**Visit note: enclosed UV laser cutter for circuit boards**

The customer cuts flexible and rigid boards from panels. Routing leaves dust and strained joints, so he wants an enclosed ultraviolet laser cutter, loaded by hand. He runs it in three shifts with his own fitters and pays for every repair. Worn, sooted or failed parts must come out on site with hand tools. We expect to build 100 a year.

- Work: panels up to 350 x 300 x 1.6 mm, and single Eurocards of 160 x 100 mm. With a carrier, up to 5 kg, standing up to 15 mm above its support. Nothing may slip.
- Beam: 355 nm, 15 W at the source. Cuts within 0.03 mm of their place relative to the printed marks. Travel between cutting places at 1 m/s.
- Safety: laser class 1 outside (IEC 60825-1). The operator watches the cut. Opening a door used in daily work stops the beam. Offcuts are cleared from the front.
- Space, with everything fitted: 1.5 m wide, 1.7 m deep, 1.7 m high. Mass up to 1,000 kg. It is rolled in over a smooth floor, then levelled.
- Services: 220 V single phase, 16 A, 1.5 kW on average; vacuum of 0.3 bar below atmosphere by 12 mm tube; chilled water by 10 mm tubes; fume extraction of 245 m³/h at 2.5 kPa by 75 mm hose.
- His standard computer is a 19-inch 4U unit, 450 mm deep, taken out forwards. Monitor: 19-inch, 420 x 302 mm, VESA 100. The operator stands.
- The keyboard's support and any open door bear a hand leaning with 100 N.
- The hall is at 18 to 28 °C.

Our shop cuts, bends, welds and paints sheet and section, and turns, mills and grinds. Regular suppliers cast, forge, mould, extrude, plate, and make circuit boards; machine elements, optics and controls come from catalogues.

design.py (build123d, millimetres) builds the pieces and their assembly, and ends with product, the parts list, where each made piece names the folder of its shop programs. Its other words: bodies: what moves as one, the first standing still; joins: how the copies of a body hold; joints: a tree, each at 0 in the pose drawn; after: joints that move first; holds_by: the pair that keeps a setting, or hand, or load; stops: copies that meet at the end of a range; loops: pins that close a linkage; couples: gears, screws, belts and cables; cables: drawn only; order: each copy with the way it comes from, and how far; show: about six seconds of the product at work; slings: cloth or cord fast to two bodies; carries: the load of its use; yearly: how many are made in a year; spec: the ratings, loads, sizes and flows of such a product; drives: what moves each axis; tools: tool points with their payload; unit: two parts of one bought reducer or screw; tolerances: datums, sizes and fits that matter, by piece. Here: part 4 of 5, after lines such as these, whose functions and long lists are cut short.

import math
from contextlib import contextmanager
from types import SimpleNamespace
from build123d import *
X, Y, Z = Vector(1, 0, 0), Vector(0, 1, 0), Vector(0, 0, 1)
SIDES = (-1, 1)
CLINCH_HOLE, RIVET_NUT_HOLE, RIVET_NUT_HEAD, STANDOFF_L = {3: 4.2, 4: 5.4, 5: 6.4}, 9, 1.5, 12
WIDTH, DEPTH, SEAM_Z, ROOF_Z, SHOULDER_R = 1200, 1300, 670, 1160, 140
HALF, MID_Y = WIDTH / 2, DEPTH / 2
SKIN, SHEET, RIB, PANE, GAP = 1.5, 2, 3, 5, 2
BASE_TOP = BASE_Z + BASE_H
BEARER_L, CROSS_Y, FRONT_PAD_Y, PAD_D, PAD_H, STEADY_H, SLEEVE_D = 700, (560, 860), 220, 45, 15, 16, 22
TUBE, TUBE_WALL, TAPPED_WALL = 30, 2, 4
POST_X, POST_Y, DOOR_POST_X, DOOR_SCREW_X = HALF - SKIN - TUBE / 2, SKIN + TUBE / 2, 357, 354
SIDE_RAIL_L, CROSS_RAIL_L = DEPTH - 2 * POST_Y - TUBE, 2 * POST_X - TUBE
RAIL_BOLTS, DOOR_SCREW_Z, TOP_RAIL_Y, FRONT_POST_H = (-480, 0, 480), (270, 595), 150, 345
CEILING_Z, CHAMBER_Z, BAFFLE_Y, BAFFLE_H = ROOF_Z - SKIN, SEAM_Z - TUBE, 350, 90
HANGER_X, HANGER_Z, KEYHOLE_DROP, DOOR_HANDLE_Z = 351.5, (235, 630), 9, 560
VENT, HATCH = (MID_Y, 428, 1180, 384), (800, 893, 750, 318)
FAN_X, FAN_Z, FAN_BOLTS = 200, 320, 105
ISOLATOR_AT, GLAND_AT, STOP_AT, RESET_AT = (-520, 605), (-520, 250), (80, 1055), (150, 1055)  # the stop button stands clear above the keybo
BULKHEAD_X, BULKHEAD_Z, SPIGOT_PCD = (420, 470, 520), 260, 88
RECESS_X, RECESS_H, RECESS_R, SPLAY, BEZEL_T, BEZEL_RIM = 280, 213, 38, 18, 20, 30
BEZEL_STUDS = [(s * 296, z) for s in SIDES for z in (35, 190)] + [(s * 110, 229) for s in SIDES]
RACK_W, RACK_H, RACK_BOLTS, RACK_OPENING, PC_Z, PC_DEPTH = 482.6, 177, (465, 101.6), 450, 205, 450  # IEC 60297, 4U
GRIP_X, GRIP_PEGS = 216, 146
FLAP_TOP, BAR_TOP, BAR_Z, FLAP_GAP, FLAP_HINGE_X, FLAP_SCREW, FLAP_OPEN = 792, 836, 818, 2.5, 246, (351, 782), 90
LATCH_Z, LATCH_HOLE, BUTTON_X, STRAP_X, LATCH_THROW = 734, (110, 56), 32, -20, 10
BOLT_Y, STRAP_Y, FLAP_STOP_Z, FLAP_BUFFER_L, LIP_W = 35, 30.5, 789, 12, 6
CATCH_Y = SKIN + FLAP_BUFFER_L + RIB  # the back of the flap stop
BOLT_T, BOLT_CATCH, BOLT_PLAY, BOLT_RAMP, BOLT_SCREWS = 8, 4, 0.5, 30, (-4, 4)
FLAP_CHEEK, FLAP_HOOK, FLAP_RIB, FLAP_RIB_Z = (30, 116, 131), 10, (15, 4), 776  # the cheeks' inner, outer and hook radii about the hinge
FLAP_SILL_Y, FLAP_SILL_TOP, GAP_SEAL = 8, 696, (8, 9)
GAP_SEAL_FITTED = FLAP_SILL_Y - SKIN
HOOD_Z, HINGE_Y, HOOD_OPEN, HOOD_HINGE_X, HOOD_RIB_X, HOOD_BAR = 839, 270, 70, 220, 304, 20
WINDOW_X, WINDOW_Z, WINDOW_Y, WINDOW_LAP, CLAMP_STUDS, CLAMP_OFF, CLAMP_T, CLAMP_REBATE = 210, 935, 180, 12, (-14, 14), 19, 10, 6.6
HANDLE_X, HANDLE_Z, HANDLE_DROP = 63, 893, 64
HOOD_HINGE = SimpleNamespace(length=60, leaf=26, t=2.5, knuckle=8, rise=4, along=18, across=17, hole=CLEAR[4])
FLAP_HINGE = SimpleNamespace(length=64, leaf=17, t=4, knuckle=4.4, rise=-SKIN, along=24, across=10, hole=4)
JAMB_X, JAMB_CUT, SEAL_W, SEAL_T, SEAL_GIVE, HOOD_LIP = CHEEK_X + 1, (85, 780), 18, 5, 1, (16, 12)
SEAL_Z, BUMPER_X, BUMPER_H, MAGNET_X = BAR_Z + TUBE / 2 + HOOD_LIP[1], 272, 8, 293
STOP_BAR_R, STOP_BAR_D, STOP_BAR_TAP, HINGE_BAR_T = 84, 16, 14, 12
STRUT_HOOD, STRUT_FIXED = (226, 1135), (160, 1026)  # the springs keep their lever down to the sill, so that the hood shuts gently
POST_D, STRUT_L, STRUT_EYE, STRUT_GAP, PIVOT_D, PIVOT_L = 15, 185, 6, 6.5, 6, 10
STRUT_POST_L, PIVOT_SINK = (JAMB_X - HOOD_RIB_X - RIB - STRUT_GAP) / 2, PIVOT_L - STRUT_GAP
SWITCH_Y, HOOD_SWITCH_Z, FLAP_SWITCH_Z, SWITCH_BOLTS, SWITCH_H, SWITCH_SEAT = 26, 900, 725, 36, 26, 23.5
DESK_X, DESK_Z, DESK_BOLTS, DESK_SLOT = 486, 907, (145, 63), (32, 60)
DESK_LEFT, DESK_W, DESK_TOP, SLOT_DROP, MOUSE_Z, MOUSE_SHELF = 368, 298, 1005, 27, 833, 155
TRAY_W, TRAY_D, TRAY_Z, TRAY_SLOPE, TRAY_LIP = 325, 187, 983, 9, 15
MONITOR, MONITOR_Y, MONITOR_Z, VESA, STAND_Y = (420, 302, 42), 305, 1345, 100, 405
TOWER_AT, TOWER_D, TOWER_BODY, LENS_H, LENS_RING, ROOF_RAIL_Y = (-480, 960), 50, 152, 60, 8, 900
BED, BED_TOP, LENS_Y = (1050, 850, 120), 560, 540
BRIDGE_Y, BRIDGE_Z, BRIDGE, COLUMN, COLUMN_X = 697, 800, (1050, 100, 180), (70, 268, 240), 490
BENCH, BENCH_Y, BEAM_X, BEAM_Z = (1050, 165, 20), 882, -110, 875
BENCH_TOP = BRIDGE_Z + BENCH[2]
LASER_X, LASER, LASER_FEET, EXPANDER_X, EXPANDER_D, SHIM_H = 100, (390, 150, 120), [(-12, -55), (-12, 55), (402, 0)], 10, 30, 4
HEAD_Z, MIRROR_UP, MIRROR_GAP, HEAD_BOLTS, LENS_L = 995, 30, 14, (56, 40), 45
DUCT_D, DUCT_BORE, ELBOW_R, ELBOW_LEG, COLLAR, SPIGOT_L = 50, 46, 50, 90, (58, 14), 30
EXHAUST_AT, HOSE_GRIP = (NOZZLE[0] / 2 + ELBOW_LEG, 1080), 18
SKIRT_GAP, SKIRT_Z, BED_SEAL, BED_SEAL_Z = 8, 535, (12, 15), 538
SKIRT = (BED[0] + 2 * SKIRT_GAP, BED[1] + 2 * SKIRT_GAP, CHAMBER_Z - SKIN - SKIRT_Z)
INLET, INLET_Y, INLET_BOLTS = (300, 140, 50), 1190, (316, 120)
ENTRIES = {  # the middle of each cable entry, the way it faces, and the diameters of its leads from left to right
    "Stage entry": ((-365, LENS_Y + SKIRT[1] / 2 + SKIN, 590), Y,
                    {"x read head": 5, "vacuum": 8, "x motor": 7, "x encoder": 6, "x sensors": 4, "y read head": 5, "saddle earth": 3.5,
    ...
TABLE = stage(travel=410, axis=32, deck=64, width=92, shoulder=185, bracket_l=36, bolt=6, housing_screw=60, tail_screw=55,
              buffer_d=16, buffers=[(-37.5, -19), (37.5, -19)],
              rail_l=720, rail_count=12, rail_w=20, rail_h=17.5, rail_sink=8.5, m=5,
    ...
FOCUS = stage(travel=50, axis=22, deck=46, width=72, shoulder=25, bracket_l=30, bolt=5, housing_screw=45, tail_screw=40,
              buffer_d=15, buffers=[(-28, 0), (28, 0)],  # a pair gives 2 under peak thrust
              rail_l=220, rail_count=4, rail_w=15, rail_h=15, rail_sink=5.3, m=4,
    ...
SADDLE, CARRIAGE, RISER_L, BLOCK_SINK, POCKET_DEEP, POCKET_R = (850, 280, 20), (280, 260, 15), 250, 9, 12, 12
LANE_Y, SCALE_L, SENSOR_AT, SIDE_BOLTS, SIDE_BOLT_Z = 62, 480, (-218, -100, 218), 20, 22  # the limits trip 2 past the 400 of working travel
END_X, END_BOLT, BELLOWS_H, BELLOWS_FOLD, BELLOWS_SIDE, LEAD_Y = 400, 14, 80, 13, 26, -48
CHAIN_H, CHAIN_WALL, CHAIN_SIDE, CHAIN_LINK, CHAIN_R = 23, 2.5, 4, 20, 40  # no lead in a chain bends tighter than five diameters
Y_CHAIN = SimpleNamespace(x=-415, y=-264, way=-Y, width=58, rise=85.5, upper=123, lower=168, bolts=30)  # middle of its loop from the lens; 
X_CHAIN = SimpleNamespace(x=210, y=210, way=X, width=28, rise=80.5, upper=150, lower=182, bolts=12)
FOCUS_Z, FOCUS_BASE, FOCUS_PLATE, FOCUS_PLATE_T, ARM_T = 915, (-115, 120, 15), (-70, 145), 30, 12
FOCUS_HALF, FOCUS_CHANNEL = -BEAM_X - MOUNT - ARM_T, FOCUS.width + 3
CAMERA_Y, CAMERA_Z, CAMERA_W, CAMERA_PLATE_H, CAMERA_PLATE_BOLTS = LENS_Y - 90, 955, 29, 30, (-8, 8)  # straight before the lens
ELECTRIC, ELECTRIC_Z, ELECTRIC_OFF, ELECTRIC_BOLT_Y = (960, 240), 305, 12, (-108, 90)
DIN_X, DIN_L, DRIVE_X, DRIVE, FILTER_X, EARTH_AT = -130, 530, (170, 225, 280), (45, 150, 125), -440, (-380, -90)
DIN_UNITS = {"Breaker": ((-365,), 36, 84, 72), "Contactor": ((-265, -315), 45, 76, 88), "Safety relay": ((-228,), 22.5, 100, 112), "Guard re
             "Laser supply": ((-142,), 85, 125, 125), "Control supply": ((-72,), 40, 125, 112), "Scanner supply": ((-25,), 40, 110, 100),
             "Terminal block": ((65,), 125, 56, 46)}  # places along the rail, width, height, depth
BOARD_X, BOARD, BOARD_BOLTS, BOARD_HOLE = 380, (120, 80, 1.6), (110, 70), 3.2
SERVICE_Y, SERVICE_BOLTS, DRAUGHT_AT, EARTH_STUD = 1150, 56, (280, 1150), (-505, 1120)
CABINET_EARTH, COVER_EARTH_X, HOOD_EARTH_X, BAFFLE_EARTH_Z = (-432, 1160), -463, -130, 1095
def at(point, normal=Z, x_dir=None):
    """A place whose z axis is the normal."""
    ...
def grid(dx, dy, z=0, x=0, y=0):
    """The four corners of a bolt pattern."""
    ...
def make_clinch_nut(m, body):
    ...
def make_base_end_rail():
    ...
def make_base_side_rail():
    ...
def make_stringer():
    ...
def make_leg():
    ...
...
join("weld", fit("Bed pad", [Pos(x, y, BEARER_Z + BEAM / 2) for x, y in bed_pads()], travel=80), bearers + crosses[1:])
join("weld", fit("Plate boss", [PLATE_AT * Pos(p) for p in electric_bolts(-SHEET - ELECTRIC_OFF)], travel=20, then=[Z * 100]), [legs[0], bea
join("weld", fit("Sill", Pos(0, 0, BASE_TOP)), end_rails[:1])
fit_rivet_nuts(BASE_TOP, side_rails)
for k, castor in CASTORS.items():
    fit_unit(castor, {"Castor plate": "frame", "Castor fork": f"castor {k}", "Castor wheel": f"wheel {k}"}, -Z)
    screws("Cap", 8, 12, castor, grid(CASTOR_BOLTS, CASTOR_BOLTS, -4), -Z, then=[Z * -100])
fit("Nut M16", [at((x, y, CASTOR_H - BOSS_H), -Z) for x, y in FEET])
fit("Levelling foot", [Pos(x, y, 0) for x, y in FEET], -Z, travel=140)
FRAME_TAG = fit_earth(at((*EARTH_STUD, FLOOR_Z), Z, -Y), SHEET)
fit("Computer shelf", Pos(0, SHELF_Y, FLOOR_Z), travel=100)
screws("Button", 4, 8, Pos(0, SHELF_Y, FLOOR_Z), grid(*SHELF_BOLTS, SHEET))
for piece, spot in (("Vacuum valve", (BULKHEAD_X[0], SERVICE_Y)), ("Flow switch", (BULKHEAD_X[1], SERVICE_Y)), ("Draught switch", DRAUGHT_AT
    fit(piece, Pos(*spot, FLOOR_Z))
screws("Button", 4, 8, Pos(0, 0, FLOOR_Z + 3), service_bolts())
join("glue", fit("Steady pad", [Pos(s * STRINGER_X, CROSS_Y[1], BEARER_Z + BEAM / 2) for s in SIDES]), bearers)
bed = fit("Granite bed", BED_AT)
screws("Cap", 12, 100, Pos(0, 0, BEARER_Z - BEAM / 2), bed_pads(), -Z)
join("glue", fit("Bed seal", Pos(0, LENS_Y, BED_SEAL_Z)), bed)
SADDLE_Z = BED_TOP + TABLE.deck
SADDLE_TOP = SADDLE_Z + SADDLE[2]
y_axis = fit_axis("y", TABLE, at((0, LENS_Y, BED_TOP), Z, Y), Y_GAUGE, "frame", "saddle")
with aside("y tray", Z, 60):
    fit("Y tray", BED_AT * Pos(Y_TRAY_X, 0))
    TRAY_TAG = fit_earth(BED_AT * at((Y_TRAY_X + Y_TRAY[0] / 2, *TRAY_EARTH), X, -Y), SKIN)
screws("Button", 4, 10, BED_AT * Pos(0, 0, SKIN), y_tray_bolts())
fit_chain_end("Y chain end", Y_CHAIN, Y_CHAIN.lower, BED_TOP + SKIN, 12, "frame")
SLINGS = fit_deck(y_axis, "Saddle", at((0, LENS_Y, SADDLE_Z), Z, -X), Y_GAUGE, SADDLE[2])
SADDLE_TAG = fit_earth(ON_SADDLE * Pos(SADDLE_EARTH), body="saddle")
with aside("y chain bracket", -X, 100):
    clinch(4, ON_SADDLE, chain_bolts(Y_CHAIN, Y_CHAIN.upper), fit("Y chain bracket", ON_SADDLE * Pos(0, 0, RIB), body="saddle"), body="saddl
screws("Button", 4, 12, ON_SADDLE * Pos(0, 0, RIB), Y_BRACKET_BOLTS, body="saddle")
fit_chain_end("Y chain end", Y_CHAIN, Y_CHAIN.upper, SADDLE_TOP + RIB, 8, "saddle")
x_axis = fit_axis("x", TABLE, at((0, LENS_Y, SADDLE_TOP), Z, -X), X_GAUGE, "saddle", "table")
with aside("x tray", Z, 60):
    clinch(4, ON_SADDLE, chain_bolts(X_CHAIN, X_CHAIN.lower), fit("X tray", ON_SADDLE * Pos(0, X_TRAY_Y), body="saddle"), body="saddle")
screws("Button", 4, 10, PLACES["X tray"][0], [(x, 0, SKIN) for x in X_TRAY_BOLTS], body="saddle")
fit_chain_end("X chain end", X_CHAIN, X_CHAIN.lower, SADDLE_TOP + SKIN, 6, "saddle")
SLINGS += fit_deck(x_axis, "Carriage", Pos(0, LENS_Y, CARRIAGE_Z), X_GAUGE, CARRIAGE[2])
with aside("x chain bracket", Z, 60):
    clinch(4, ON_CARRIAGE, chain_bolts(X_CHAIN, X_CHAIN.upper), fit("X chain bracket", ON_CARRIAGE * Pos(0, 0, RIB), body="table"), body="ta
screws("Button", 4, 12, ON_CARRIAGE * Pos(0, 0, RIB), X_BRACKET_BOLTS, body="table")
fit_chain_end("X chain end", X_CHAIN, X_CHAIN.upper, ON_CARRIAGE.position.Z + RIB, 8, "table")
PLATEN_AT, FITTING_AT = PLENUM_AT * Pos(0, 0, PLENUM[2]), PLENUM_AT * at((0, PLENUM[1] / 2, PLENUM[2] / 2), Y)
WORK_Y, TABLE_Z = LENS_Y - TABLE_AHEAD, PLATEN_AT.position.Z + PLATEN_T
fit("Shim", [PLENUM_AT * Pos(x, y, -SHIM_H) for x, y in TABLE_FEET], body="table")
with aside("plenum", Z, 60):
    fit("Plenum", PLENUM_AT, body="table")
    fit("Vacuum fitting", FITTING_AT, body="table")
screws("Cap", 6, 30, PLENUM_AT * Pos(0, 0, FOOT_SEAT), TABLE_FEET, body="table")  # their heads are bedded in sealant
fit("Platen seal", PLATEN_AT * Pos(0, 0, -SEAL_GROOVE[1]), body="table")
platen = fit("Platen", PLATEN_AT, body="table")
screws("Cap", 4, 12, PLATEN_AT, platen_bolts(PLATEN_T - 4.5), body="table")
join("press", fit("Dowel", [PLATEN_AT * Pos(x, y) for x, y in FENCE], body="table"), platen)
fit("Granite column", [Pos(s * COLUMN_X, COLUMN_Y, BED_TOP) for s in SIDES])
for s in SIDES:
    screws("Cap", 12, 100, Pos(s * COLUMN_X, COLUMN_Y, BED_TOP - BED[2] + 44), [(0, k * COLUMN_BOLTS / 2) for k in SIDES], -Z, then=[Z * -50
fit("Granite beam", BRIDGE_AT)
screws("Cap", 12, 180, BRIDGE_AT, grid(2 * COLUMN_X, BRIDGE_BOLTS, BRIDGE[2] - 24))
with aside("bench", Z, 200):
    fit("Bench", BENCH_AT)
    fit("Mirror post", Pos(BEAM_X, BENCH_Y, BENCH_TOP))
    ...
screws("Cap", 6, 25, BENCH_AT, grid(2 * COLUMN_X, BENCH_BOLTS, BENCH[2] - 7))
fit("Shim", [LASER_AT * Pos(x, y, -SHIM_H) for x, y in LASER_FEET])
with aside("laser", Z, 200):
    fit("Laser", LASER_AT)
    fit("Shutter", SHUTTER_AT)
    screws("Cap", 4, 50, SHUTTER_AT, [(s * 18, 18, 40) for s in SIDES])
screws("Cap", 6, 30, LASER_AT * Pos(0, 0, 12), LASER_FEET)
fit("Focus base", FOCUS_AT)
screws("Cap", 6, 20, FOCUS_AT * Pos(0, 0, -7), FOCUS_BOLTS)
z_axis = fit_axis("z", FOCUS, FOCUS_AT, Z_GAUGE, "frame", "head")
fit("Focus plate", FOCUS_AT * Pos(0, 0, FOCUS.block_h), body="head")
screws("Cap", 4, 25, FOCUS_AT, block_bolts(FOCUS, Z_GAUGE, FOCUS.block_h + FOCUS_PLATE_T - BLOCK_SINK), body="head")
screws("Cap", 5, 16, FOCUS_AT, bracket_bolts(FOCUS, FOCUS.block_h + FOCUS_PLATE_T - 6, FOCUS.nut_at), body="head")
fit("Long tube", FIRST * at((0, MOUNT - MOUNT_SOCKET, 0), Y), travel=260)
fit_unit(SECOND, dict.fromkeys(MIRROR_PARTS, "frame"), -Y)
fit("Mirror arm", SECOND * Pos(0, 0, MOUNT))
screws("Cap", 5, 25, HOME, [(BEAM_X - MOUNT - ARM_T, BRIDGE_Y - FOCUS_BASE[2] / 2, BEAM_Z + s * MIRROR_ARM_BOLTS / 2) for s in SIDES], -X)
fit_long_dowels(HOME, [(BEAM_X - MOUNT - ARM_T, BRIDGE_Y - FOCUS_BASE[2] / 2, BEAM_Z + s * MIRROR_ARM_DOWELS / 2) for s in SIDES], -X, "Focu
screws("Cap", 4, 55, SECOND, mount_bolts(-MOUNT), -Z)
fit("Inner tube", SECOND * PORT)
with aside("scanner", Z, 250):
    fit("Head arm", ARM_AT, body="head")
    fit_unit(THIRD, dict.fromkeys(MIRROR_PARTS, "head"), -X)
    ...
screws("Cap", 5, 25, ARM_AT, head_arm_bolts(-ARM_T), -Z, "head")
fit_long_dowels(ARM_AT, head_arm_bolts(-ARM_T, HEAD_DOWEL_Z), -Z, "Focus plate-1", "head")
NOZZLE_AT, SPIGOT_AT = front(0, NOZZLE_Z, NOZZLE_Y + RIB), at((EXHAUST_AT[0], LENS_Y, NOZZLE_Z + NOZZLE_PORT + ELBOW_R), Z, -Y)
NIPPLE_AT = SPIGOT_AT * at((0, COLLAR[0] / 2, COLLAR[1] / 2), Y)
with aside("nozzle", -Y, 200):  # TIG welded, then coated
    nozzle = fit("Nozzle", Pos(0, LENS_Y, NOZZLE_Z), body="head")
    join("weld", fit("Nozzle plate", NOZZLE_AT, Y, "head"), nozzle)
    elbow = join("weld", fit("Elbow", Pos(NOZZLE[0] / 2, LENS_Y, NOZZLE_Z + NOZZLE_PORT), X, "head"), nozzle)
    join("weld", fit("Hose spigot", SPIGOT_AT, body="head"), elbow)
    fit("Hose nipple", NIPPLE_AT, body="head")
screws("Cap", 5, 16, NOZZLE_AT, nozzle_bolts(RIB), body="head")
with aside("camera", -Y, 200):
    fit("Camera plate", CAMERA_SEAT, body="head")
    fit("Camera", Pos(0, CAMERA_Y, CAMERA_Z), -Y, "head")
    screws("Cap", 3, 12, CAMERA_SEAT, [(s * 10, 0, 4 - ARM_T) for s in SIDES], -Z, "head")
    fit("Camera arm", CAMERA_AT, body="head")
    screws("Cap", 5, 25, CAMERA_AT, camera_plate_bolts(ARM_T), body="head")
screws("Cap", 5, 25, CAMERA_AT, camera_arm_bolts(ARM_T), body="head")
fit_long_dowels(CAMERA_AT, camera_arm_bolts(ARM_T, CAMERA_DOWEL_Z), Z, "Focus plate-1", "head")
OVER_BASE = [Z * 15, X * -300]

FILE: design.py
with aside("electrics", -X, 10, OVER_BASE):
    plate = fit("Electric plate", PLATE_AT)
    clinch(4, PLATE_AT, din_bolts(-SHEET, DIN_X) + unit_bolts(-SHEET), plate)
    join("press", fit("Standoff", [PLATE_AT * Pos(p) for p in board_bolts(-SHEET, BOARD_X)], X), plate)
    din_rail = fit("Din rail", PLATE_AT * Pos(DIN_X, 0))
    screws("Button", 4, 8, PLATE_AT, din_bolts(1, DIN_X))
    for piece, (spots, *_) in reversed(DIN_UNITS.items()):
        for x in spots:
            join("clamp", fit(piece, PLATE_AT * Pos(x, 0), Y, travel=DIN_L + 50), din_rail)  # its sprung clip also snaps on and off from the front
    fit("Servo drive", [PLATE_AT * Pos(x, 0) for x in DRIVE_X])
    fit("Mains filter", PLATE_AT * Pos(FILTER_X, 0))
    PLATE_TAG = fit_earth(PLATE_AT * Pos(EARTH_AT), SHEET)
    screws("Button", 4, 8, PLATE_AT, unit_bolts(3))
    fit("Output board", PLATE_AT * Pos(BOARD_X, 0, STANDOFF_L - SHEET))
    screws("Cap", 3, 8, PLACES["Output board"][0], board_bolts(BOARD[2]))
screws("Cap", 6, 12, PLATE_AT, electric_bolts(), then=OVER_BASE)


def out_through(opening, side, y, z):
    """The moves from (y, z) inside to the outside, through the middle of a side opening."""
    return [move for move in (Z * (opening[1] - z), Y * (opening[0] - y), X * side * 500) if move.length]


def bolt_down(z, opening):
    for s in SIDES:
        for y in RAIL_BOLTS:
            screws("Cap", 6, 16, HOME, [(s * POST_X, MID_Y + y, z + RIVET_NUT_HEAD + TUBE_WALL)], then=[Z * TUBE, X * -s * 26, *out_through(opening, s, MID_Y + y, z + TUBE + 20)])


def side_tubes(piece, y, z):
    return [name for s in SIDES for name in fit(piece, at((s * POST_X, y, z), Z, Y), X * s)]


def fit_nut_plate(piece, place, bolts, sheet):
    """A plate with clinch nuts, spot welded behind a skin."""
    with aside(f"{piece} {len(PLACES.get(piece, ())) + 1}".lower(), -up(place), 60):
        plate = fit(piece, place)
        clinch(5, place * Pos(0, 0, -SKIN - RIB), bolts, plate)
    join("weld", plate, sheet)


def studs(length, frame, points, sheet, body="frame"):
    """Capacitor-discharge studs on the inside of a sheet."""
    join("weld", fit(f"Weld stud M5x{length}", [frame * Pos(p) for p in points], body=body), sheet)


# Cabinet: MIG-welded tube frame with its covers stitch welded from inside
POST_Z, COMPUTER_AT = (BASE_TOP + SEAM_Z) / 2, front(0, PC_Z + RACK_H / 2, SKIN + BEZEL_T)
with aside("cabinet", Z, 1000):
    chamber = fit("Chamber floor", Pos(0, MID_Y, CHAMBER_Z - SKIN))
    posts = fit("Corner post", [at((s * POST_X, y, POST_Z), X * -s, Z) for s in SIDES for y in ENDS], -Z)
    door_posts = [fit(piece, [at((s * DOOR_POST_X, y, POST_Z), Y * out, Z * s * out) for s in SIDES], -Z) for piece, y, out in zip(("Front door post", "Rear door post"), ENDS, SIDES)]
    foot_rails = join("weld", side_tubes("Foot rail", MID_Y, BASE_TOP + RIVET_NUT_HEAD + TUBE / 2), posts)
    waist_rails = join("weld", side_tubes("Waist rail", MID_Y, SEAM_Z - TUBE / 2), posts, chamber)
    for k, y in enumerate(ENDS):
        join("weld", fit("Short rail", [at((s * (POST_X + DOOR_POST_X) / 2, y, SEAM_Z - TUBE / 2)) for s in SIDES]), posts[k::2], door_posts[k])
    door_rail = join("weld", fit("Door rail", at((0, ENDS[0], CHAMBER_Z - SKIN - TUBE / 2), -Z), -Y), door_posts[0], chamber)
    join("weld", fit("Door rail", Pos(0, ENDS[1], SEAM_Z - TUBE / 2)), door_posts[1], chamber)
    sill = join("weld", fit("Flap sill", front(0, SEAM_Z, FLAP_SILL_Y), Z), door_rail, door_posts[0], ["Short rail-1", "Short rail-2"])
    skirts = join("weld", fit("Side skirt", [at((s * SKIRT[0] / 2, LENS_Y, SKIRT_Z), X * s, Y * s) for s in SIDES], -Z), chamber)
    for s, piece in zip(SIDES, ("Front skirt", "Rear skirt")):
        join("weld", fit(piece, at((0, LENS_Y + s * SKIRT[1] / 2, SKIRT_Z), Y * s, X * -s), -Z), chamber, skirts)
    for k, (s, piece) in enumerate(zip(SIDES, ("Left cover", "Right cover"))):
        with aside(piece.lower(), X * s, 260):
            cover = fit(piece, at((0, MID_Y, BASE_TOP), Z, X * s))
            fit_nut_plate("Vent rebate", wall(s, *VENT[:2]), corner_screws(VENT), cover)
        join("weld", cover, posts[2 * k:2 * k + 2], [door_posts[0][k], door_posts[1][k]])
    fit_rivet_nuts(SEAM_Z, waist_rails)
    join("glue", fit("Waist gasket", [at((s * POST_X, MID_Y, SEAM_Z), Z, Y) for s in SIDES]), waist_rails)
    join("glue", fit("Flap seal", front(0, FLAP_SILL_TOP - GAP_SEAL[0] / 2, FLAP_SILL_Y)), sill)
    for name, (middle, way, _) in ENTRIES.items():
        join("press", fit(name, at(middle, way), travel=15), chamber if way == Z else ["Rear skirt-1"])
    INLET_AT = Pos(0, INLET_Y, CHAMBER_Z)
    clinch(4, INLET_AT, grid(*INLET_BOLTS, -SKIN), chamber)
    fit("Air inlet", INLET_AT)
    screws("Button", 4, 8, INLET_AT, grid(*INLET_BOLTS, 2))
    CABINET_TAG = fit_earth(at((*CABINET_EARTH, CHAMBER_Z - SKIN), -Z, Y), SKIN)
    with aside("front panel", -Y, 60):
        panel, inside = fit("Front panel", front(0, BASE_TOP)), at((0, SKIN, BASE_TOP), Y, -X)
        door_studs = [(s * DOOR_SCREW_X, z - BASE_TOP) for s in SIDES for z in DOOR_SCREW_Z]
        studs(16, inside, door_studs, panel)
        studs(30, inside, BEZEL_STUDS, panel)
        fit("Bezel", front(0, BASE_TOP, SKIN), Y)
        with aside("rack plate", Y, 60):
            rack = fit("Rack plate", front(0, BASE_TOP, SKIN + BEZEL_T))
            clinch(5, COMPUTER_AT, grid(*RACK_BOLTS, -RIB), rack)
        fit("Nut M5", [inside * Pos(*p, BEZEL_T + RIB) for p in BEZEL_STUDS])
    washers_and_nuts(5, [inside * Pos(*p, TUBE_WALL) for p in door_studs])
    for s in SIDES:
        fit_unit(at((s * FLAP_HINGE_X, SKIN, SEAM_Z), Y), {"Flap hinge fixed leaf": "frame", "Flap hinge moving leaf": "flap"}, Z)
    screws("Button", 4, 6, front(0, SEAM_Z - FLAP_HINGE.across), [(x, 0) for x in hinge_bolts(FLAP_HINGE, FLAP_HINGE_X)])
    fit_in_panel(rear(*ISOLATOR_AT), "Button nut", "Isolator")
    fit_in_panel(rear(*GLAND_AT), "Gland nut", "Cable gland")
    for x, piece in zip(BULKHEAD_X, ("Vacuum union", "Bulkhead union", "Bulkhead union")):
        fit_in_panel(rear(x, BULKHEAD_Z), "Gland nut", piece)
bolt_down(BASE_TOP, VENT)

# Upper cover: tube frame and skins, seam welded and ground flush
RAIL_Z, SHOULDER_AT, OUT = CEILING_Z - TUBE / 2, Pos(0, 0, ROOF_Z), Z - Y
HANDS, GUARDS = dict(zip(SIDES, ("left", "right"))), ((1, HOOD_SWITCH_Z), (-1, HOOD_SWITCH_Z), (-1, FLAP_SWITCH_Z))
with aside("upper cover", Z, 520):
    foot_rails = fit("Foot rail", [at((s * POST_X, MID_Y, SEAM_Z + RIVET_NUT_HEAD + TUBE / 2), Z, Y) for s in SIDES])
    front_posts = join("weld", fit("Front post", [at((s * POST_X, ENDS[0], SEAM_Z + FRONT_POST_H / 2), Y, Z) for s in SIDES], -Y), foot_rails)
    rear_posts = join("weld", fit("Rear post", [at((s * POST_X, ENDS[1], (SEAM_Z + CEILING_Z) / 2), -Y, Z) for s in SIDES], Y), foot_rails)
    middle_posts = join("weld", fit("Middle post", [at((s * POST_X, ROOF_Y + TUBE / 2, (SEAM_Z + RIVET_NUT_HEAD + CEILING_Z) / 2), Y, Z) for s in SIDES], Z), foot_rails)
    top_rails = join("weld", fit("Top rail", [at((s * POST_X, (TOP_RAIL_Y + ENDS[1] - TUBE / 2) / 2, RAIL_Z), -Z, Y) for s in SIDES], Z), rear_posts, middle_posts)
    bar = join("weld", fit("Cross rail", at((0, ENDS[0], BAR_Z), -Z), -Y), front_posts)
    rear_rails = join("weld", fit("Cross rail", [at((0, ENDS[1], z), -Y) for z in (SEAM_Z + TUBE / 2, RAIL_Z)], Y), rear_posts, rear_posts[::-1])
    roof_rail = join("weld", fit("Cross rail", at((0, ROOF_RAIL_Y, RAIL_Z), -Z), Z), top_rails)
    join("weld", fit("Tower plate", SHOULDER_AT), roof_rail, top_rails[:1])
    jambs = []
    for s, hand in HANDS.items():
        with aside(f"{hand} jamb", Y, 60, [Z * 600]):
            jambs += fit("Jamb", Pos(s * (JAMB_X + RIB / 2) - RIB / 2, 0, ROOF_Z))
            clinch(4, HOME, [p for side, z in GUARDS if side == s for p in switch_bolts(s * (JAMB_X + RIB), z)], jambs[-1:], X * s)
    join("weld", jambs, bar)
    hinge_rail = join("weld", fit("Hinge rail", Pos(0, ROOF_Y + TUBE / 2, RAIL_Z)), top_rails, jambs)
    LEDGE_AT, LIP_AT = Pos(0, (LEDGE_Y + ROOF_Y) / 2, CEILING_Z - GAP_SEAL_FITTED), Pos(0, SKIN + HOOD_BAR / 2, SEAL_Z)
    hinge_ledge = join("weld", fit("Hinge ledge", LEDGE_AT), hinge_rail, jambs)
    lip = join("weld", fit("Hood lip", LIP_AT * Pos(0, 0, -HOOD_LIP[1])), bar)
    baffles = join("weld", [name for s in SIDES for name in fit("Side baffle", Pos(s * (CROSS_RAIL_L - SKIN) / 2 - SKIN / 2, 0), X * -s, then=[Y * -25, Z * -500])], middle_posts, rear_posts)
    roof_baffle = join("weld", fit("Roof baffle", front(0, CEILING_Z, BAFFLE_Y), Z, travel=100), baffles)
    ledges = join("weld", fit("Seal ledge", [Pos(s * (JAMB_X - SEAL_W / 2), 0, ROOF_Z) for s in SIDES], OUT), jambs)
    join("weld", fit("Flap stop", front(0, FLAP_STOP_Z, CATCH_Y)), jambs, bar)
    join("weld", fit("Flap lip", [front(s * (JAMB_X - LIP_W / 2), UPPER_Z + 1, SKIN + 1 + RIB) for s in SIDES]), jambs)
    sides = []
    for s, piece in zip(SIDES, ("Left side", "Right side")):
        with aside(piece.lower(), X * s, 60):
            sides += fit(piece, Pos(s * (HALF - SKIN / 2) - SKIN / 2, 0, ROOF_Z))
            fit_nut_plate("Hatch rebate", wall(s, *HATCH[:2]), corner_screws(HATCH), sides[-1:])
    join("weld", sides, foot_rails, top_rails)
    DESK_AT, STAND_AT = front(DESK_X, DESK_Z), at((DESK_X, STAND_Y, ROOF_Z), Z, -X)
    with aside("front shell", OUT, 400):
        shell = fit("Front shell", SHOULDER_AT)
        fit_nut_plate("Backing plate", DESK_AT, grid(*DESK_BOLTS), shell)
    join("weld", shell, sides, jambs)
    with aside("roof", Z, 60):
        roof = fit("Roof", SHOULDER_AT)
        fit_nut_plate("Backing plate", STAND_AT, grid(*DESK_BOLTS), roof)
    join("weld", roof, top_rails, shell, roof_baffle)
    join("weld", fit("Back", rear(0, UPPER_Z)), rear_posts, rear_rails)
    join("glue", fit("Hood seal", [Pos(s * (JAMB_X - SEAL_W / 2), 0, ROOF_Z) for s in SIDES], OUT), ledges)
    join("glue", fit("Hinge seal", LEDGE_AT), hinge_ledge)
    join("glue", fit("Sill seal", LIP_AT), lip)
    join("glue", fit("Bumper", [LIP_AT * at((s * BUMPER_X, 0, 0), -Z) for s in SIDES], Z), lip)
    fit("Magnet", [LIP_AT * Pos(s * MAGNET_X, 0) for s in SIDES])  # they draw the balanced hood onto its seals
    fit("Exhaust spigot", rear(*EXHAUST_AT))
    screws("Button", 4, 8, HOME, [(x, DEPTH - SKIN, z) for x, z in spigot_bolts()], -Y)
    COVER_TAG = fit_earth(at((COVER_EARTH_X, BAFFLE_Y, BAFFLE_EARTH_Z), Y, Z), SKIN)
    STRAP_TAG = fit_earth(front(HOOD_EARTH_X, BAFFLE_EARTH_Z, BAFFLE_Y - SKIN), SKIN)
    for s, z in GUARDS:
        fit("Guard switch", at((s * JAMB_X, SWITCH_Y, z), X * -s))
        screws("Button", 4, 30, HOME, switch_bolts(s * (JAMB_X - SWITCH_SEAT), z), X * -s)
    for s in SIDES:
        fit("Strut post", at((s * JAMB_X, *STRUT_FIXED), X * -s))
        screws("Cap", 5, 10, HOME, [(s * (JAMB_X + RIB), *STRUT_FIXED)], X * s)
    fit_in_panel(wall(1, *STOP_AT), "Button nut", "Stop button", "Stop head")
    fit_in_panel(wall(1, *RESET_AT), "Button nut", "Reset button")
    step([copy_of("Tower", Pos(*TOWER_AT, ROOF_Z), "frame"),
          *[copy_of(f"{colour} lamp", Pos(*TOWER_AT, ROOF_Z + TOWER_BODY + k * (LENS_H + LENS_RING)), "frame") for k, colour in enumerate(("Green", "Amber", "Red"))]], Z, 40)
    fit("Button nut", at((*TOWER_AT, CEILING_Z - RIB), -Z))
bolt_down(SEAM_Z, HATCH)

# Flap
LATCH_AT = front(0, LATCH_Z)
with aside("flap", -Z, 15, [Y * -100]):
    flap = fit("Flap", Pos(0, 0, SEAM_Z), body="flap")
    cheeks = []
    for s, hand in HANDS.items():
        with aside(f"{hand} cheek", Y, 60):
            cheeks += fit("Flap cheek", Pos(s * (HOOD_RIB_X + RIB / 2) - RIB / 2, 0, SEAM_Z), body="flap")
            clinch(4, HOME, switch_bolts(s * HOOD_RIB_X, FLAP_SWITCH_Z), cheeks[-1:], X * -s, "flap")
    join("weld", cheeks, flap)
    join("weld", fit("Flap rib", Pos(0, SKIN + FLAP_RIB[0] / 2, FLAP_RIB_Z), Y, "flap"), flap, cheeks)
    fit_unit(LATCH_AT, {"Latch body": "flap", "Latch button": "latch"})
    fit("Latch strap", LATCH_AT * Pos(STRAP_X, 0), Y, "flap")
    screws("Button", 4, 10, LATCH_AT, [(STRAP_X, s * 12, -STRAP_Y - SHEET) for s in SIDES], -Z, "flap")
    fit("Flap buffer", [at((s * FLAP_SCREW[0], SKIN, FLAP_SCREW[1]), Y) for s in SIDES], body="flap")
    screws("Button", 4, 8, front(0, FLAP_SCREW[1]), [(s * FLAP_SCREW[0], 0) for s in SIDES], body="flap")
    fit("Flap actuator", at((-HOOD_RIB_X - RIB, SWITCH_Y, FLAP_SWITCH_Z), -X), body="flap")
    screws("Button", 4, 30, HOME, switch_bolts(-HOOD_RIB_X - RIB - SWITCH_SEAT, FLAP_SWITCH_Z), -X, "flap")
ORDER[-1]["turn"] = {"at": [0, 0, SEAM_Z], "axis": [1, 0, 0], "angle": FLAP_OPEN}  # hooked in open, then swung shut
screws("Button", 4, 6, front(0, SEAM_Z + FLAP_HINGE.across), [(x, 0) for x in hinge_bolts(FLAP_HINGE, FLAP_HINGE_X)], body="flap")
BOLT_AT = Pos(BUTTON_X, 0, LATCH_Z)
fit("Latch bolt", BOLT_AT, Y, "latch")
screws("Cap", 3, 16, BOLT_AT, [(0, BOLT_Y + BOLT_T, z) for z in BOLT_SCREWS], Y, "latch")
join("rests", fit("Work panel", Pos(0, WORK_Y, TABLE_Z), body="table", travel=20, then=[Y * -270, Z * 180, Y * -600]), platen)  # the vacuum holds it against the fence pins

# Hood
STRUT_X = JAMB_X - STRUT_POST_L - STRUT_GAP / 2
STRUT_WAY = (Vector(0, *STRUT_FIXED) - Vector(0, *STRUT_HOOD)).normalized()
CLAMP_X = WINDOW_X + CLAMP_OFF
CLAMPS = [place for s in SIDES for place in (at((s * CLAMP_X, SKIN, WINDOW_Z + 25), Y, Z * -s), at((s * CLAMP_X, WINDOW_Y - 14, CEILING_Z), -Z, Y * -s))]
with aside("hood", -Y, 450):
    skin = fit("Hood skin", SHOULDER_AT, body="hood")
    ribs = []
    for s, hand in HANDS.items():
        with aside(f"{hand} rib", -OUT, 60):
            ribs += fit("Hood rib", Pos(s * (HOOD_RIB_X + RIB / 2) - RIB / 2, 0, ROOF_Z), body="hood")
            clinch(4, HOME, switch_bolts(s * HOOD_RIB_X, HOOD_SWITCH_Z), ribs[-1:], X * -s, "hood")
    join("weld", ribs, skin)
    join("weld", fit("Hood bar", LIP_AT * Pos(0, 0, BUMPER_H + HOOD_BAR / 2), -OUT, "hood"), ribs, skin)
    join("weld", fit("Hinge bar", Pos(0, HINGE_Y - HOOD_HINGE.across, CEILING_Z - HINGE_BAR_T / 2), -OUT, "hood"), ribs, skin)
    for clamp in CLAMPS:
        studs(16, clamp, [(x, 0) for x in CLAMP_STUDS], skin, "hood")
    fit("Window", SHOULDER_AT, -OUT, "hood", 200)
    for k, clamp in enumerate(CLAMPS, 1):
        with aside(f"window clamp {k}", up(clamp), 60):
            join("glue", fit("Window clamp", clamp, body="hood"), fit("Window pad", clamp, -up(clamp), "hood"))
    washers_and_nuts(5, [clamp * Pos(x, 0, CLAMP_T) for clamp in CLAMPS for x in CLAMP_STUDS], "hood")
    HOOD_TAG = fit_earth(at((HOOD_EARTH_X, HINGE_Y - HOOD_HINGE.across, CEILING_Z - HINGE_BAR_T), -Z), body="hood")
    fit_unit(front(0, HANDLE_Z), {"Handle": "hood", "Handle grip": "hood"})
    screws("Button", 5, 10, front(0, HANDLE_Z), [(s * HANDLE_X, 0, -SKIN) for s in SIDES], -Z, "hood")
    for s in SIDES:
        fit("Strut post", at((s * (HOOD_RIB_X + RIB), *STRUT_HOOD), X * s), body="hood")
        screws("Cap", 5, 10, HOME, [(s * HOOD_RIB_X, *STRUT_HOOD)], X * -s, "hood")
        fit("Hood actuator", at((s * (HOOD_RIB_X + RIB), SWITCH_Y, HOOD_SWITCH_Z), X * s), body="hood")
        screws("Button", 4, 30, HOME, switch_bolts(s * (HOOD_RIB_X + RIB + SWITCH_SEAT), HOOD_SWITCH_Z), X * s, "hood")
for s in SIDES:
    fit_unit(Pos(s * HOOD_HINGE_X, HINGE_Y, ROOF_Z), {"Hood hinge fixed leaf": "frame", "Hood hinge moving leaf": "hood"})
for side, body in ((1, "frame"), (-1, "hood")):
    screws("Button", 4, 10, Pos(0, HINGE_Y + side * HOOD_HINGE.across, ROOF_Z + HOOD_HINGE.t), [(x, 0) for x in hinge_bolts(HOOD_HINGE, HOOD_HINGE_X)], body=body)
BY_HATCH, PIVOT_OFF = (HATCH[0] - 250, HATCH[1]), STRUT_GAP / 2 + PIVOT_SINK
for s, hand in HANDS.items():
    strut = at((s * STRUT_X, *STRUT_HOOD), X, STRUT_WAY)
    pushed_in = strut * Pos(math.dist(STRUT_HOOD, STRUT_FIXED) - STRUT_L, 0)
    step([copy_of("Gas spring tube", strut, f"{hand} strut"), copy_of("Gas spring rod", pushed_in, f"{hand} rod")], Y, 30, [Z * -200, Y * 350, X * s * 500])
    fit("Shoulder screw", at((s * (STRUT_X + PIVOT_OFF), *STRUT_FIXED), X * -s), then=out_through(BY_HATCH, s, *STRUT_FIXED))
    fit("Shoulder screw", at((s * (STRUT_X - PIVOT_OFF), *STRUT_HOOD), X * s), body="hood", then=out_through(BY_HATCH, s, *STRUT_HOOD))
fit("Stop bar", at((-JAMB_X, *STOP_BAR), X), -Z, travel=275, then=[Y * 250, X * 1100])
for s in SIDES:
    screws("Cap", 6, 12, HOME, [(s * (JAMB_X + RIB), *STOP_BAR)], X * s, then=out_through(BY_HATCH, s, *STOP_BAR))

# Computer, operator's station and the last panels
step([copy_of("Computer", COMPUTER_AT, "frame"), copy_of("Computer pane", COMPUTER_AT, "frame"), *[copy_of("Computer grip", COMPUTER_AT * Pos(s * GRIP_X, 0), "frame") for s in SIDES]], -Y, 500)
screws("Button", 5, 10, COMPUTER_AT, grid(*RACK_BOLTS, 3))
TRAY_AT = Pos(DESK_LEFT + TRAY_W / 2, -RIB, TRAY_Z)
with aside("desk", -Y, 60):
    desk = fit("Desk bracket", Pos(DESK_LEFT + DESK_W / 2, 0, DESK_Z))
    tray = join("weld", fit("Keyboard tray", TRAY_AT, -Y), desk)  # MIG stitches above and below
stand = fit("Monitor stand", Pos(DESK_X, STAND_Y, ROOF_Z))

for place, sheet in ((DESK_AT, desk), (STAND_AT, stand)):
    screws("Button", 5, 10, place, grid(*DESK_BOLTS, RIB))
    join("press", fit("Cable grommet", place * Pos(0, -SLOT_DROP)), sheet)
join("rests", fit_unit(TRAY_AT * Rot(TRAY_SLOPE, 0, 0) * Pos(0, RIB + 82 - TRAY_D, RIB), {"Keyboard": "frame", "Keys": "frame"})[:1], tray)
MOUSE_AT = Pos(548, -85, MOUSE_Z + RIB) * Rot(0, 0, -30)
join("rests", fit("Mouse", MOUSE_AT, -Y, travel=130), desk)
MONITOR_AT = front(DESK_X, MONITOR_Z, MONITOR_Y)
fit_unit(MONITOR_AT, {"Monitor": "frame", "Screen": "frame"})
screws("Button", 4, 10, MONITOR_AT, grid(VESA, VESA, -MONITOR[2] - RIB), -Z)
with aside("window hatch", X, 60):
    fit("Window hatch", wall(1, *HATCH[:2]))
    fit("Side pane", wall(1, *HATCH[:2]), -X)
    screws("Button", 4, 12, wall(1, *HATCH[:2]), side_pane_bolts())
    washers_and_nuts(4, [wall(1, *HATCH[:2]) * at(p, -Z) for p in side_pane_bolts(-SKIN - PANE)])
fit("Plain hatch", wall(-1, *HATCH[:2]))
for s in SIDES:
    fit("Louvre panel", wall(s, *VENT[:2]))
    for opening in (VENT, HATCH):
        screws("Button", 5, 8, wall(s, *opening[:2]), corner_screws(opening))
fit("Door hanger", [rear(s * HANGER_X, z) * Pos(0, 0, -SKIN) for s in SIDES for z in HANGER_Z])
with aside("rear door", Y, 5, [Z * KEYHOLE_DROP, Y * 60]):
    fit("Rear door", rear(0, BASE_TOP))
    fit_unit(rear(0, DOOR_HANDLE_Z), {"Handle": "frame", "Handle grip": "frame"})
    screws("Button", 5, 10, rear(0, DOOR_HANDLE_Z), [(s * HANDLE_X, 0, -SKIN) for s in SIDES], -Z)
    for s in SIDES:
        fit("Fan", front(s * FAN_X, FAN_Z, DEPTH - SKIN))
        screws("Button", 4, 30, rear(s * FAN_X, FAN_Z), grid(FAN_BOLTS, FAN_BOLTS))
        fit("Nut M4", [PLACES["Fan"][-1] * Pos(p) for p in grid(FAN_BOLTS, FAN_BOLTS, 25)])
screws("Button", 4, 8, rear(0, BASE_TOP), door_studs)


# ---------------------------------------------------------------- cables and hoses

CABLES = []
POWER, SIGNAL, MAINS, EARTH, LOW_VOLT, HOSE = "orange plastic", "#6b4fa3 plastic", "black rubber", "green yellow plastic", "grey plastic", "blue plastic"
PLATE_X, PC_BACK, BEHIND, OVER, UNDER = PLATE_AT.position.X, SKIN + BEZEL_T + PC_DEPTH, 1022, 420, 172  # lanes round the granite
Y_RUN, X_RUN = (z + SKIN + c.rise + CHAIN_H / 2 for z, c in ((BED_TOP, Y_CHAIN), (SADDLE_TOP, X_CHAIN)))  # middles of the chains' upper runs
LEADS = {lead: SimpleNamespace(d=d, x=x + off, y=y, z=z) for name, ((x, y, z), _, _) in ENTRIES.items() for lead, (off, d) in entry_holes(name).items()}


def cable(d, finish, *route):
    """A cable through corners, bent at three diameters or at a corner's fourth number; a name in the route changes the body that carries it."""
    body, corners, radii = "frame", [], []
    for item in route:
        if isinstance(item, str):
            body = item
        else:
            x, y, z, *radius = item
            corners.append((body, Vector(x, y, z)))
            radii += radius or [3.3 * d]
    runs = [b - a for (_, a), (_, b) in zip(corners, corners[1:])]
    through = [(*corners[0], runs[0])]
    for k, ((body, corner), a, b) in enumerate(zip(corners[1:], runs, runs[1:])):
        room = min(a.length * (0.49 if k else 0.95), b.length * (0.49 if k < len(runs) - 2 else 0.95))
        trim = min(radii[k + 1] * math.tan(math.radians(a.get_angle(b)) / 2) + 0.5, room)
        through += [(body, corner - a.normalized() * trim, a), (body, corner + b.normalized() * trim, b)]
    through.append((*corners[-1], runs[-1]))
    CABLES.append({"d": d, "finish": finish, "through": [[body, [round(v, 1) for v in point], [round(v, 3) for v in way.normalized()]] for body, point, way in through]})


def terminal(name, side, out, level, off=0):
    """The top (1) or bottom (-1) terminal of a unit on the electrical plate, and the corner beyond it."""
    piece, _, number = name.partition("-")
    high = DIN_UNITS[piece][2] if piece in DIN_UNITS else {"Servo drive": DRIVE[1], "Mains filter": 88, "Output board": BOARD[1] - 10}[piece]
    y = PLACES[piece][int(number or 1) - 1].position.Y + off
    return [(PLATE_X - out, y, ELECTRIC_Z + side * high / 2), (PLATE_X - out, y, level)]


def jumper(d, finish, a, b, side, out, level, off=0):
    cable(d, finish, *terminal(a, side, out, level, off), *terminal(b, side, out, level)[::-1])


def lead(name, finish, *route):
    """A cable that passes one of the chamber's entries."""
    cable(LEADS[name].d, finish, *route)


def over(name, z):
    """In line with a lead's way through the chamber's floor."""
    return LEADS[name].x, LEADS[name].y, z


def from_plate(name, finish, unit, out, z, *route, off=0):
    """From a unit's top terminal up through the chamber's floor to z, and on."""
    lead(name, finish, *terminal(unit, 1, out, OVER, off), over(name, OVER), over(name, z), *route)


def through_skirt(name, back, low, y):
    """Up behind the granite and forward through the rear skirt."""
    way = LEADS[name]
    return [(way.x, back, low), (way.x, back, way.z), (way.x, y, way.z)]


def to_stage(name, finish, unit, out, y, *route, off=0):
    low = OVER + 12
    lead(name, finish, *terminal(unit, 1, out, low, off), (PLATE_X - out, CROSS_Y[1] + PAD_D, low), *through_skirt(name, BEHIND, low, y), *route)


def lane(name):
    """Where a lead lies in the Y chain, beside those before it."""
    before = list(LEADS)[:list(LEADS).index(name)]
    return Y_CHAIN.x - Y_CHAIN.width / 2 + CHAIN_SIDE + 0.5 + sum(LEADS[other].d + 0.5 for other in before) + LEADS[name].d / 2


def y_loop(x):
    """Through the chain up to the saddle; the loop rolls half as far as the saddle, and stays 12 clear of the front skirt."""
    r = Y_CHAIN.rise / 2
    apex = LENS_Y + Y_CHAIN.y - r
    return [(x, apex, Y_RUN - 2 * r, r), "saddle", (x, apex, Y_RUN, r)]


def y_tray(name):
    """Down into the tray on the granite, along it and up to the saddle."""
    return [(lane(name), LENS_Y + 220, Y_RUN - Y_CHAIN.rise), *y_loop(lane(name))]


def x_loop(x, y):
    """Along the tray on the saddle and through the chain up to the table."""
    r = X_CHAIN.rise / 2
    return [(x, y, X_RUN - 2 * r), (X_CHAIN.x + r, y, X_RUN - 2 * r, r), "table", (X_CHAIN.x + r, y, X_RUN, r)]


def to_saddle(name, finish, unit, out, *route, off=0):
    to_stage(name, finish, unit, out, 940, *y_tray(name), *route, off=off)


def to_computer(name, z, socket):
    """From behind the bridge down to a socket on the computer's back."""
    return [over(name, z), over(name, 580), (socket, LEADS[name].y, 290), (socket, PC_BACK, 290)]


def to_relay(name, relay, k, z):
    """Down through the chamber's floor before the granite, and along under it."""
    out, level = 95 + 5 * k, 395 + 5 * k
    return [over(name, z), over(name, level), (PLATE_X - out, LEADS[name].y, level), *terminal(relay, 1, out - 30, level, -5)[::-1]]


def head_loop(x, y):
    """From the top of the bridge to the scan head's socket."""
    return [(x, BRIDGE_Y + 10, 1000), "head", (x, 640, HEAD_Z + 110), (x, LENS_Y + y, HEAD_Z + 85), (-56, LENS_Y + y, HEAD_Z + 85)]


def to_monitor(s, z):
    """From z under the roof up through its grommet."""
    y, x = STAND_Y + SLOT_DROP + 20 * s, DESK_X + 110 + 10 * s
    return [(DESK_X, y, z), (DESK_X, y, 1250), (x, y, 1270), (x, MONITOR_Y + MONITOR[2], 1270)]


# Mains: no core under 0.75 mm2
cable(8, MAINS, (GLAND_AT[0], DEPTH + 30, GLAND_AT[1]), (GLAND_AT[0], DEPTH - 85, GLAND_AT[1]), (ISOLATOR_AT[0], DEPTH - 85, ISOLATOR_AT[1] - 4), (ISOLATOR_AT[0], DEPTH - 50, ISOLATOR_AT[1] - 4))
cable(7, MAINS, (ISOLATOR_AT[0], DEPTH - 50, ISOLATOR_AT[1] + 5), (ISOLATOR_AT[0], DEPTH - 110, ISOLATOR_AT[1] + 5), (ISOLATOR_AT[0], DEPTH - 110, 390), *terminal("Breaker", 1, 50, 390)[::-1])
jumper(7, MAINS, "Breaker", "Mains filter", -1, 30, 230)
jumper(6, MAINS, "Mains filter", "Contactor-1", 1, 36, 375)
jumper(6, MAINS, "Contactor-1", "Contactor-2", -1, 45, 240)
jumper(6, MAINS, "Mains filter", "Terminal block", 1, 22, 400)
jumper(6, MAINS, "Contactor-2", "Laser supply", 1, 60, 394, 8)
jumper(5, MAINS, "Laser supply", "Scanner supply", 1, 60, 388, -8)
jumper(5, MAINS, "Terminal block", "Control supply", 1, 10, 390, 15)
for k, source in enumerate(("Contactor-2", "Servo drive-1", "Servo drive-2"), 1):
    jumper(6, MAINS, source, f"Servo drive-{k}", 1, 30 + 7 * k, 405)
    jumper(5, MAINS, "Terminal block", f"Servo drive-{k}", -1, 8 + 6 * k, 212, -18)
    jumper(4, LOW_VOLT, "Guard relay", f"Servo drive-{k}", -1, 60 + 5 * k, 206, 6)
    cable(6, SIGNAL, *terminal(f"Servo drive-{k}", -1, 80, UNDER), (-260, 500 + 25 * k, UNDER), (-40 * k, 500 + 25 * k, UNDER), (-40 * k, 500 + 25 * k, 250), (-40 * k, PC_BACK, 250))
cable(7, MAINS, *terminal("Terminal block", -1, 22, UNDER), (-180, 640, UNDER), (-180, 640, 330), (-180, PC_BACK, 330))

# Earth: the screwed-on panels, the X tray and the flap are bonded through their screws, on bare seats
cable(3.5, EARTH, (GLAND_AT[0], DEPTH + 30, GLAND_AT[1]), (GLAND_AT[0], DEPTH - 80, GLAND_AT[1]), *FRAME_TAG[::-1])
cable(3.5, EARTH, *FRAME_TAG, FRAME_TAG[1] + Vector(40, 0, 20), *terminal("Terminal block", -1, 28, UNDER + 10, 48)[::-1])
cable(3.5, EARTH, *PLATE_TAG, PLATE_TAG[1] - Vector(10, 0, 25), *terminal("Terminal block", -1, 14, UNDER + 18, 56)[::-1])
cable(3.5, EARTH, *terminal("Terminal block", 1, 28, OVER - 10, 56), (CABINET_TAG[1].X, CABINET_TAG[1].Y, OVER - 10), *CABINET_TAG[::-1])
from_plate("cover earth", EARTH, "Terminal block", 28, COVER_TAG[1].Z, *COVER_TAG[::-1], off=48)
to_stage("tray earth", EARTH, "Terminal block", 28, 940, *TRAY_TAG[::-1], off=40)
SADDLE_EDGE = SADDLE_TAG[0].Y
to_saddle("saddle earth", EARTH, "Terminal block", 28, (lane("saddle earth"), SADDLE_EDGE - 2, Y_RUN), (-365, SADDLE_EDGE - 2, Y_RUN), *SADDLE_TAG[::-1], off=32)
cable(3.5, EARTH, *STRAP_TAG, "hood", HOOD_TAG[1] - Z * 40, *HOOD_TAG[::-1])

# 24 V, safety circuit and switched outputs
jumper(4, LOW_VOLT, "Control supply", "Safety relay", -1, 55, 220)
jumper(3, LOW_VOLT, "Safety relay", "Guard relay", -1, 88, 240)
jumper(5, LOW_VOLT, "Output board", "Control supply", -1, 15, 198, 15)
jumper(5, LOW_VOLT, "Output board", "Guard relay", 1, 15, 410, -8)
for k in (1, 2):
    jumper(4, LOW_VOLT, "Safety relay", f"Contactor-{k}", -1, 10 + 8 * k, 238)
for k, (name, (y, z)) in enumerate((("stop", STOP_AT), ("reset", RESET_AT))):
    lead(name, LOW_VOLT, (HALF - 47, y, z), (LEADS[name].x, y, z), *to_relay(name, "Safety relay", k, 800))
for k, (s, z) in enumerate(GUARDS, 1):
    name, x, y = f"guard {k}", s * (JAMB_X - 1 - 5 * k), 68 - 5 * k
    along_floor = [(x, y, SEAM_Z - 12), (JAMB_X + 30, y, SEAM_Z - 12)]
    lead(name, LOW_VOLT, (x, SWITCH_Y + 11, z), (x, y, z), *along_floor, *to_relay(name, "Guard relay", k + 1, SEAM_Z - 12))
cable(4, SIGNAL, *terminal("Guard relay", -1, 40, UNDER), (-140, 880, UNDER), (-140, 880, 310), (-140, PC_BACK, 310))
cable(5, SIGNAL, *terminal("Output board", -1, 15, UNDER, -25), (-300, 245, UNDER), (-240, 510, UNDER), (-200, 510, 280), (-200, PC_BACK, 280))
from_plate("tower", LOW_VOLT, "Output board", 15, 1060, (TOWER_AT[0], TOWER_AT[1], 1090), (*TOWER_AT, ROOF_Z - 14), off=30)
from_plate("shutter", LOW_VOLT, "Guard relay", 40, 960, (LASER_X - 20, LEADS["shutter"].y, 960), (LASER_X - 20, BENCH_Y, 960), (LASER_X - 20, BENCH_Y, BEAM_Z + 25))
for k, (x, y) in enumerate(((BULKHEAD_X[0], SERVICE_Y), (BULKHEAD_X[1], SERVICE_Y), DRAUGHT_AT)):
    start = [*terminal("Output board", 1, 15, OVER - 8, -28), (PLATE_X - 15, y, OVER - 8)] if k == 0 else [(170 + 15 * k, PC_BACK, 345), (170 + 15 * k, y, 345)]
    cable(4, LOW_VOLT, *start, (x, y, start[-1][2]), (x, y, BULKHEAD_Z + 48))
x, y = BULKHEAD_X[0], SERVICE_Y - 8  # the vacuum switch's own lead: 24 V, 0 V and signal
cable(4, LOW_VOLT, (215, PC_BACK, 345), (215, y, 345), (x, y, 345), (x, y, BULKHEAD_Z + 48))
for s in SIDES:
    for pole, finish in zip(SIDES, ("black plastic", "red plastic")):
        out, x, y = 90 + 4 * s + pole, s * FAN_X + pole, 1220 + pole
        cable(1.8, finish, *terminal("Control supply", -1, out, UNDER), (PLATE_X - out, y, UNDER), (x, y, UNDER), (x, y, FAN_Z), (x, DEPTH - SKIN - 25, FAN_Z))

# Y axis: motor, encoder, limit sensors, read head
Y_Z, X_Z, SOCKET = BED_TOP + TABLE.axis, SADDLE_Z + SADDLE[2] + TABLE.axis, TABLE.shoulder + TABLE.housing_l + TABLE.motor_l - 12
BED_BACK, PAST_RISER = LENS_Y + END_X + 10, RISER_L / 2 + 7
for name, finish, out, dz in (("y motor", POWER, 60, -5), ("y encoder", SIGNAL, 68, 5)):
    to_stage(name, finish, "Servo drive-1", out, BED_BACK, (-LEAD_Y, BED_BACK, Y_Z + dz), (-LEAD_Y, LENS_Y + SOCKET, Y_Z + dz))
SENSORS = [TABLE.nut_at + x for x in SENSOR_AT]
to_stage("y sensors", LOW_VOLT, "Servo drive-1", 76, BED_BACK, (-LANE_Y, BED_BACK, BED_TOP + 18), (-LANE_Y, LENS_Y + 300, BED_TOP + 18), (-LANE_Y, LENS_Y + 230, BED_TOP + 4),
         (-LANE_Y, LENS_Y + SENSORS[2] + 15, BED_TOP + 4))
for a, b in zip(SENSORS, SENSORS[1:]):
    cable(4, LOW_VOLT, (-LANE_Y, LENS_Y + a + 15, BED_TOP + 4), (-LANE_Y, LENS_Y + b - 15, BED_TOP + 4))
    cable(4, LOW_VOLT, "saddle", (-a - 15, LENS_Y - LANE_Y, X_Z - 28), (15 - b, LENS_Y - LANE_Y, X_Z - 28))
to_saddle("y read head", SIGNAL, "Servo drive-1", 84, (lane("y read head"), SADDLE_EDGE + 3, Y_RUN), (-345, SADDLE_EDGE + 3, Y_RUN), (-320, 390, Y_RUN), (-285, 390, SADDLE_Z - 5),
          (-255, LENS_Y - PAST_RISER, SADDLE_Z - 5), (65, LENS_Y - PAST_RISER, SADDLE_Z - 5), (65, 440, BED_TOP + 19), (65, LENS_Y + TABLE.nut_at - 17, BED_TOP + 19))

for s in SIDES:
    x, y = Y_CHAIN.x + s * (Y_CHAIN.width - CHAIN_SIDE) / 2, LENS_Y + Y_CHAIN.y - CHAIN_LINK
    cable(8, "black plastic", (x, y + Y_CHAIN.lower, Y_RUN - Y_CHAIN.rise), *y_loop(x), (x, y + Y_CHAIN.upper, Y_RUN))
    x, y = X_CHAIN.x + CHAIN_LINK, LENS_Y + X_CHAIN.y + s * (X_CHAIN.width - CHAIN_SIDE) / 2
    cable(8, "black plastic", "saddle", *x_loop(x - X_CHAIN.lower, y), (x - X_CHAIN.upper, y, X_RUN))
for name, finish, out, dz in (("x motor", POWER, 92, -5), ("x encoder", SIGNAL, 100, 5)):
    x = lane(name)
    to_saddle(name, finish, "Servo drive-2", out, (x, 490, Y_RUN), (x, LENS_Y, X_Z + dz), (x, LENS_Y - LEAD_Y, X_Z + dz), (-SOCKET, LENS_Y - LEAD_Y, X_Z + dz))
x = lane("x sensors")
to_saddle("x sensors", LOW_VOLT, "Servo drive-2", 107, (x, 425, Y_RUN), (x, LENS_Y - LANE_Y, X_Z - 14), (-300, LENS_Y - LANE_Y, X_Z - 14), (-230, LENS_Y - LANE_Y, X_Z - 28),
          (-SENSORS[2] - 15, LENS_Y - LANE_Y, X_Z - 28))
y = LENS_Y + X_CHAIN.y + 6.5
to_saddle("x read head", SIGNAL, "Servo drive-2", 113, *x_loop(lane("x read head"), y), (10, y, X_RUN), (10, 700, X_Z + 18), (PAST_RISER, 700, X_Z + 18), (PAST_RISER, LENS_Y + 58, X_Z + 18),
          (100, LENS_Y + 58, X_Z - 13), (17 - TABLE.nut_at, LENS_Y + 58, X_Z - 13))
y, back, port = LENS_Y + X_CHAIN.y - 3, BEHIND + 14, (FITTING_AT * Pos(0, 0, 10)).position
lead("vacuum", HOSE, (BULKHEAD_X[0], SERVICE_Y - 15, BULKHEAD_Z), (BULKHEAD_X[0], back, BULKHEAD_Z), (BULKHEAD_X[0], back, 470), *through_skirt("vacuum", back, 470, 930),
     *y_tray("vacuum"), *x_loop(lane("vacuum"), y), (0, y, port.Z), port)

# Focus motor, scan head, camera and laser
Z_SOCKET = FOCUS_Z + FOCUS.shoulder + FOCUS.housing_l + FOCUS.motor_l - 30
for name, finish, unit, out, z in (("z motor", POWER, "Servo drive-3", 92, Z_SOCKET - 8), ("z encoder", SIGNAL, "Servo drive-3", 100, Z_SOCKET), ("z brake", LOW_VOLT, "Guard relay", 46, Z_SOCKET + 7)):
    from_plate(name, finish, unit, out, z, (28, LEADS[name].y, z), (28, BRIDGE_Y - FOCUS_BASE[2] - FOCUS.axis + 8, z))
from_plate("scanner", LOW_VOLT, "Scanner supply", 75, 1000, (-205, LEADS["scanner"].y, 1000), *head_loop(-205, 0))
lead("scanner data", SIGNAL, *to_computer("scanner data", 990, -160)[::-1], (-190, LEADS["scanner data"].y, 990), *head_loop(-190, 14))
x = FOCUS_HALF + 18
lead("camera", SIGNAL, "head", (0, CAMERA_Y, CAMERA_Z + 26), (0, CAMERA_Y, 1060), (x, CAMERA_Y, 1060), (x, 640, 1090), "frame", (x, BRIDGE_Y + 10, 1000), *to_computer("camera", 1000, 20))
LASER_BACK, LASER_Z = BENCH_Y + LASER[1] / 2 + 8, BENCH_TOP + SHIM_H + 40
for name, finish, unit, out, x, z in (("laser", POWER, "Laser supply", 82, LASER_X + 250, LASER_Z), ("interlock", LOW_VOLT, "Guard relay", 52, LASER_X + 280, LASER_Z + 6)):
    from_plate(name, finish, unit, out, z, (x, LEADS[name].y, z), (x, LASER_BACK, z))
lead("laser data", SIGNAL, (LASER_X + 280, LASER_BACK, LASER_Z), *to_computer("laser data", LASER_Z, 125))

# Coolant, vacuum and fumes
for name, x, port, y in (("coolant in", 320, BULKHEAD_X[1], SERVICE_Y - 15), ("coolant out", 350, BULKHEAD_X[2], DEPTH - 5)):
    lead(name, HOSE, (LASER_X + x, LASER_BACK, LASER_Z), over(name, LASER_Z), over(name, 580), (port, LEADS[name].y, BULKHEAD_Z), (port, y, BULKHEAD_Z))
for x, name in zip(BULKHEAD_X, ("vacuum", "coolant in")):
    cable(LEADS[name].d, HOSE, (x, SERVICE_Y + 15, BULKHEAD_Z), (x, DEPTH - 5, BULKHEAD_Z))
x, z = EXHAUST_AT
cable(DUCT_D + 4, "#8a7f68 plastic", "head", (SPIGOT_AT * Pos(0, 0, COLLAR[1] + SPIGOT_L - HOSE_GRIP)).position, (x, LENS_Y, z), "frame", (x, DEPTH - SPIGOT_L + HOSE_GRIP, z))
nipple = (NIPPLE_AT * Pos(0, 0, 12)).position
x = nipple.X + 25
lead("draught", HOSE, "head", nipple, (x, LENS_Y, nipple.Z), (x, LENS_Y, 1070), (x, 640, 1090), "frame", (x, BRIDGE_Y + 10, 1010), over("draught", 1010), over("draught", 500),
     (DRAUGHT_AT[0], LEADS["draught"].y, BULKHEAD_Z), (DRAUGHT_AT[0], DRAUGHT_AT[1] - 15, BULKHEAD_Z))

# Monitor, keyboard and mouse
from_plate("monitor", MAINS, "Terminal block", 28, 1145, (DESK_X, LEADS["monitor"].y, 1145), (DESK_X, 950, 1100), *to_monitor(-1, 1100), off=-8)
lead("video", LOW_VOLT, *to_computer("video", 1110, 60)[::-1], *to_monitor(1, 1110))
KEY_Z, MOUSE_LEAD_Z = DESK_Z - SLOT_DROP + 20, DESK_Z - SLOT_DROP - 20
for name, start, z, low in (("keyboard", [(DESK_X, -26, TRAY_Z - 2), (DESK_X, -18, KEY_Z)], KEY_Z, 240),
                            ("mouse", [*[(MOUSE_AT * Pos(x, 0, 6)).position for x in (-59, -72)], (DESK_X, -16, MOUSE_LEAD_Z)], MOUSE_LEAD_Z, 250)):
    lead(name, MAINS, *start, (DESK_X, 25, z), over(name, z), over(name, low), (LEADS[name].x, 530, low), (160, 530, low), (160, PC_BACK, low))


def copies(piece, shape):
    return [place * shape for place in PLACES[piece]]


if __name__ == "__main__":
    assembly = Compound(children=[
        *copies("Base side rail", make_base_side_rail()),  # Base side rail
        *copies("Base end rail", make_base_end_rail()),  # Base end rail
        *copies("Stringer", make_stringer()),  # Stringer
        *copies("Corner pad", make_corner_pad()),  # Corner pad
        *copies("Foot boss", make_foot_boss()),  # Foot boss

        *copies("Leg", make_leg()),  # Leg
        *copies("Floor", make_floor()),  # Floor
        *copies("Clinch nut M4", make_clinch_nut(4, 7.9)),  # Clinch nut M4
        *copies("Bearer", make_bearer()),  # Bearer
        *copies("Cross bearer", make_cross_bearer()),  # Cross bearer
        *copies("Bed pad", make_bed_pad()),  # Bed pad
        *copies("Plate boss", make_plate_boss()),  # Plate boss
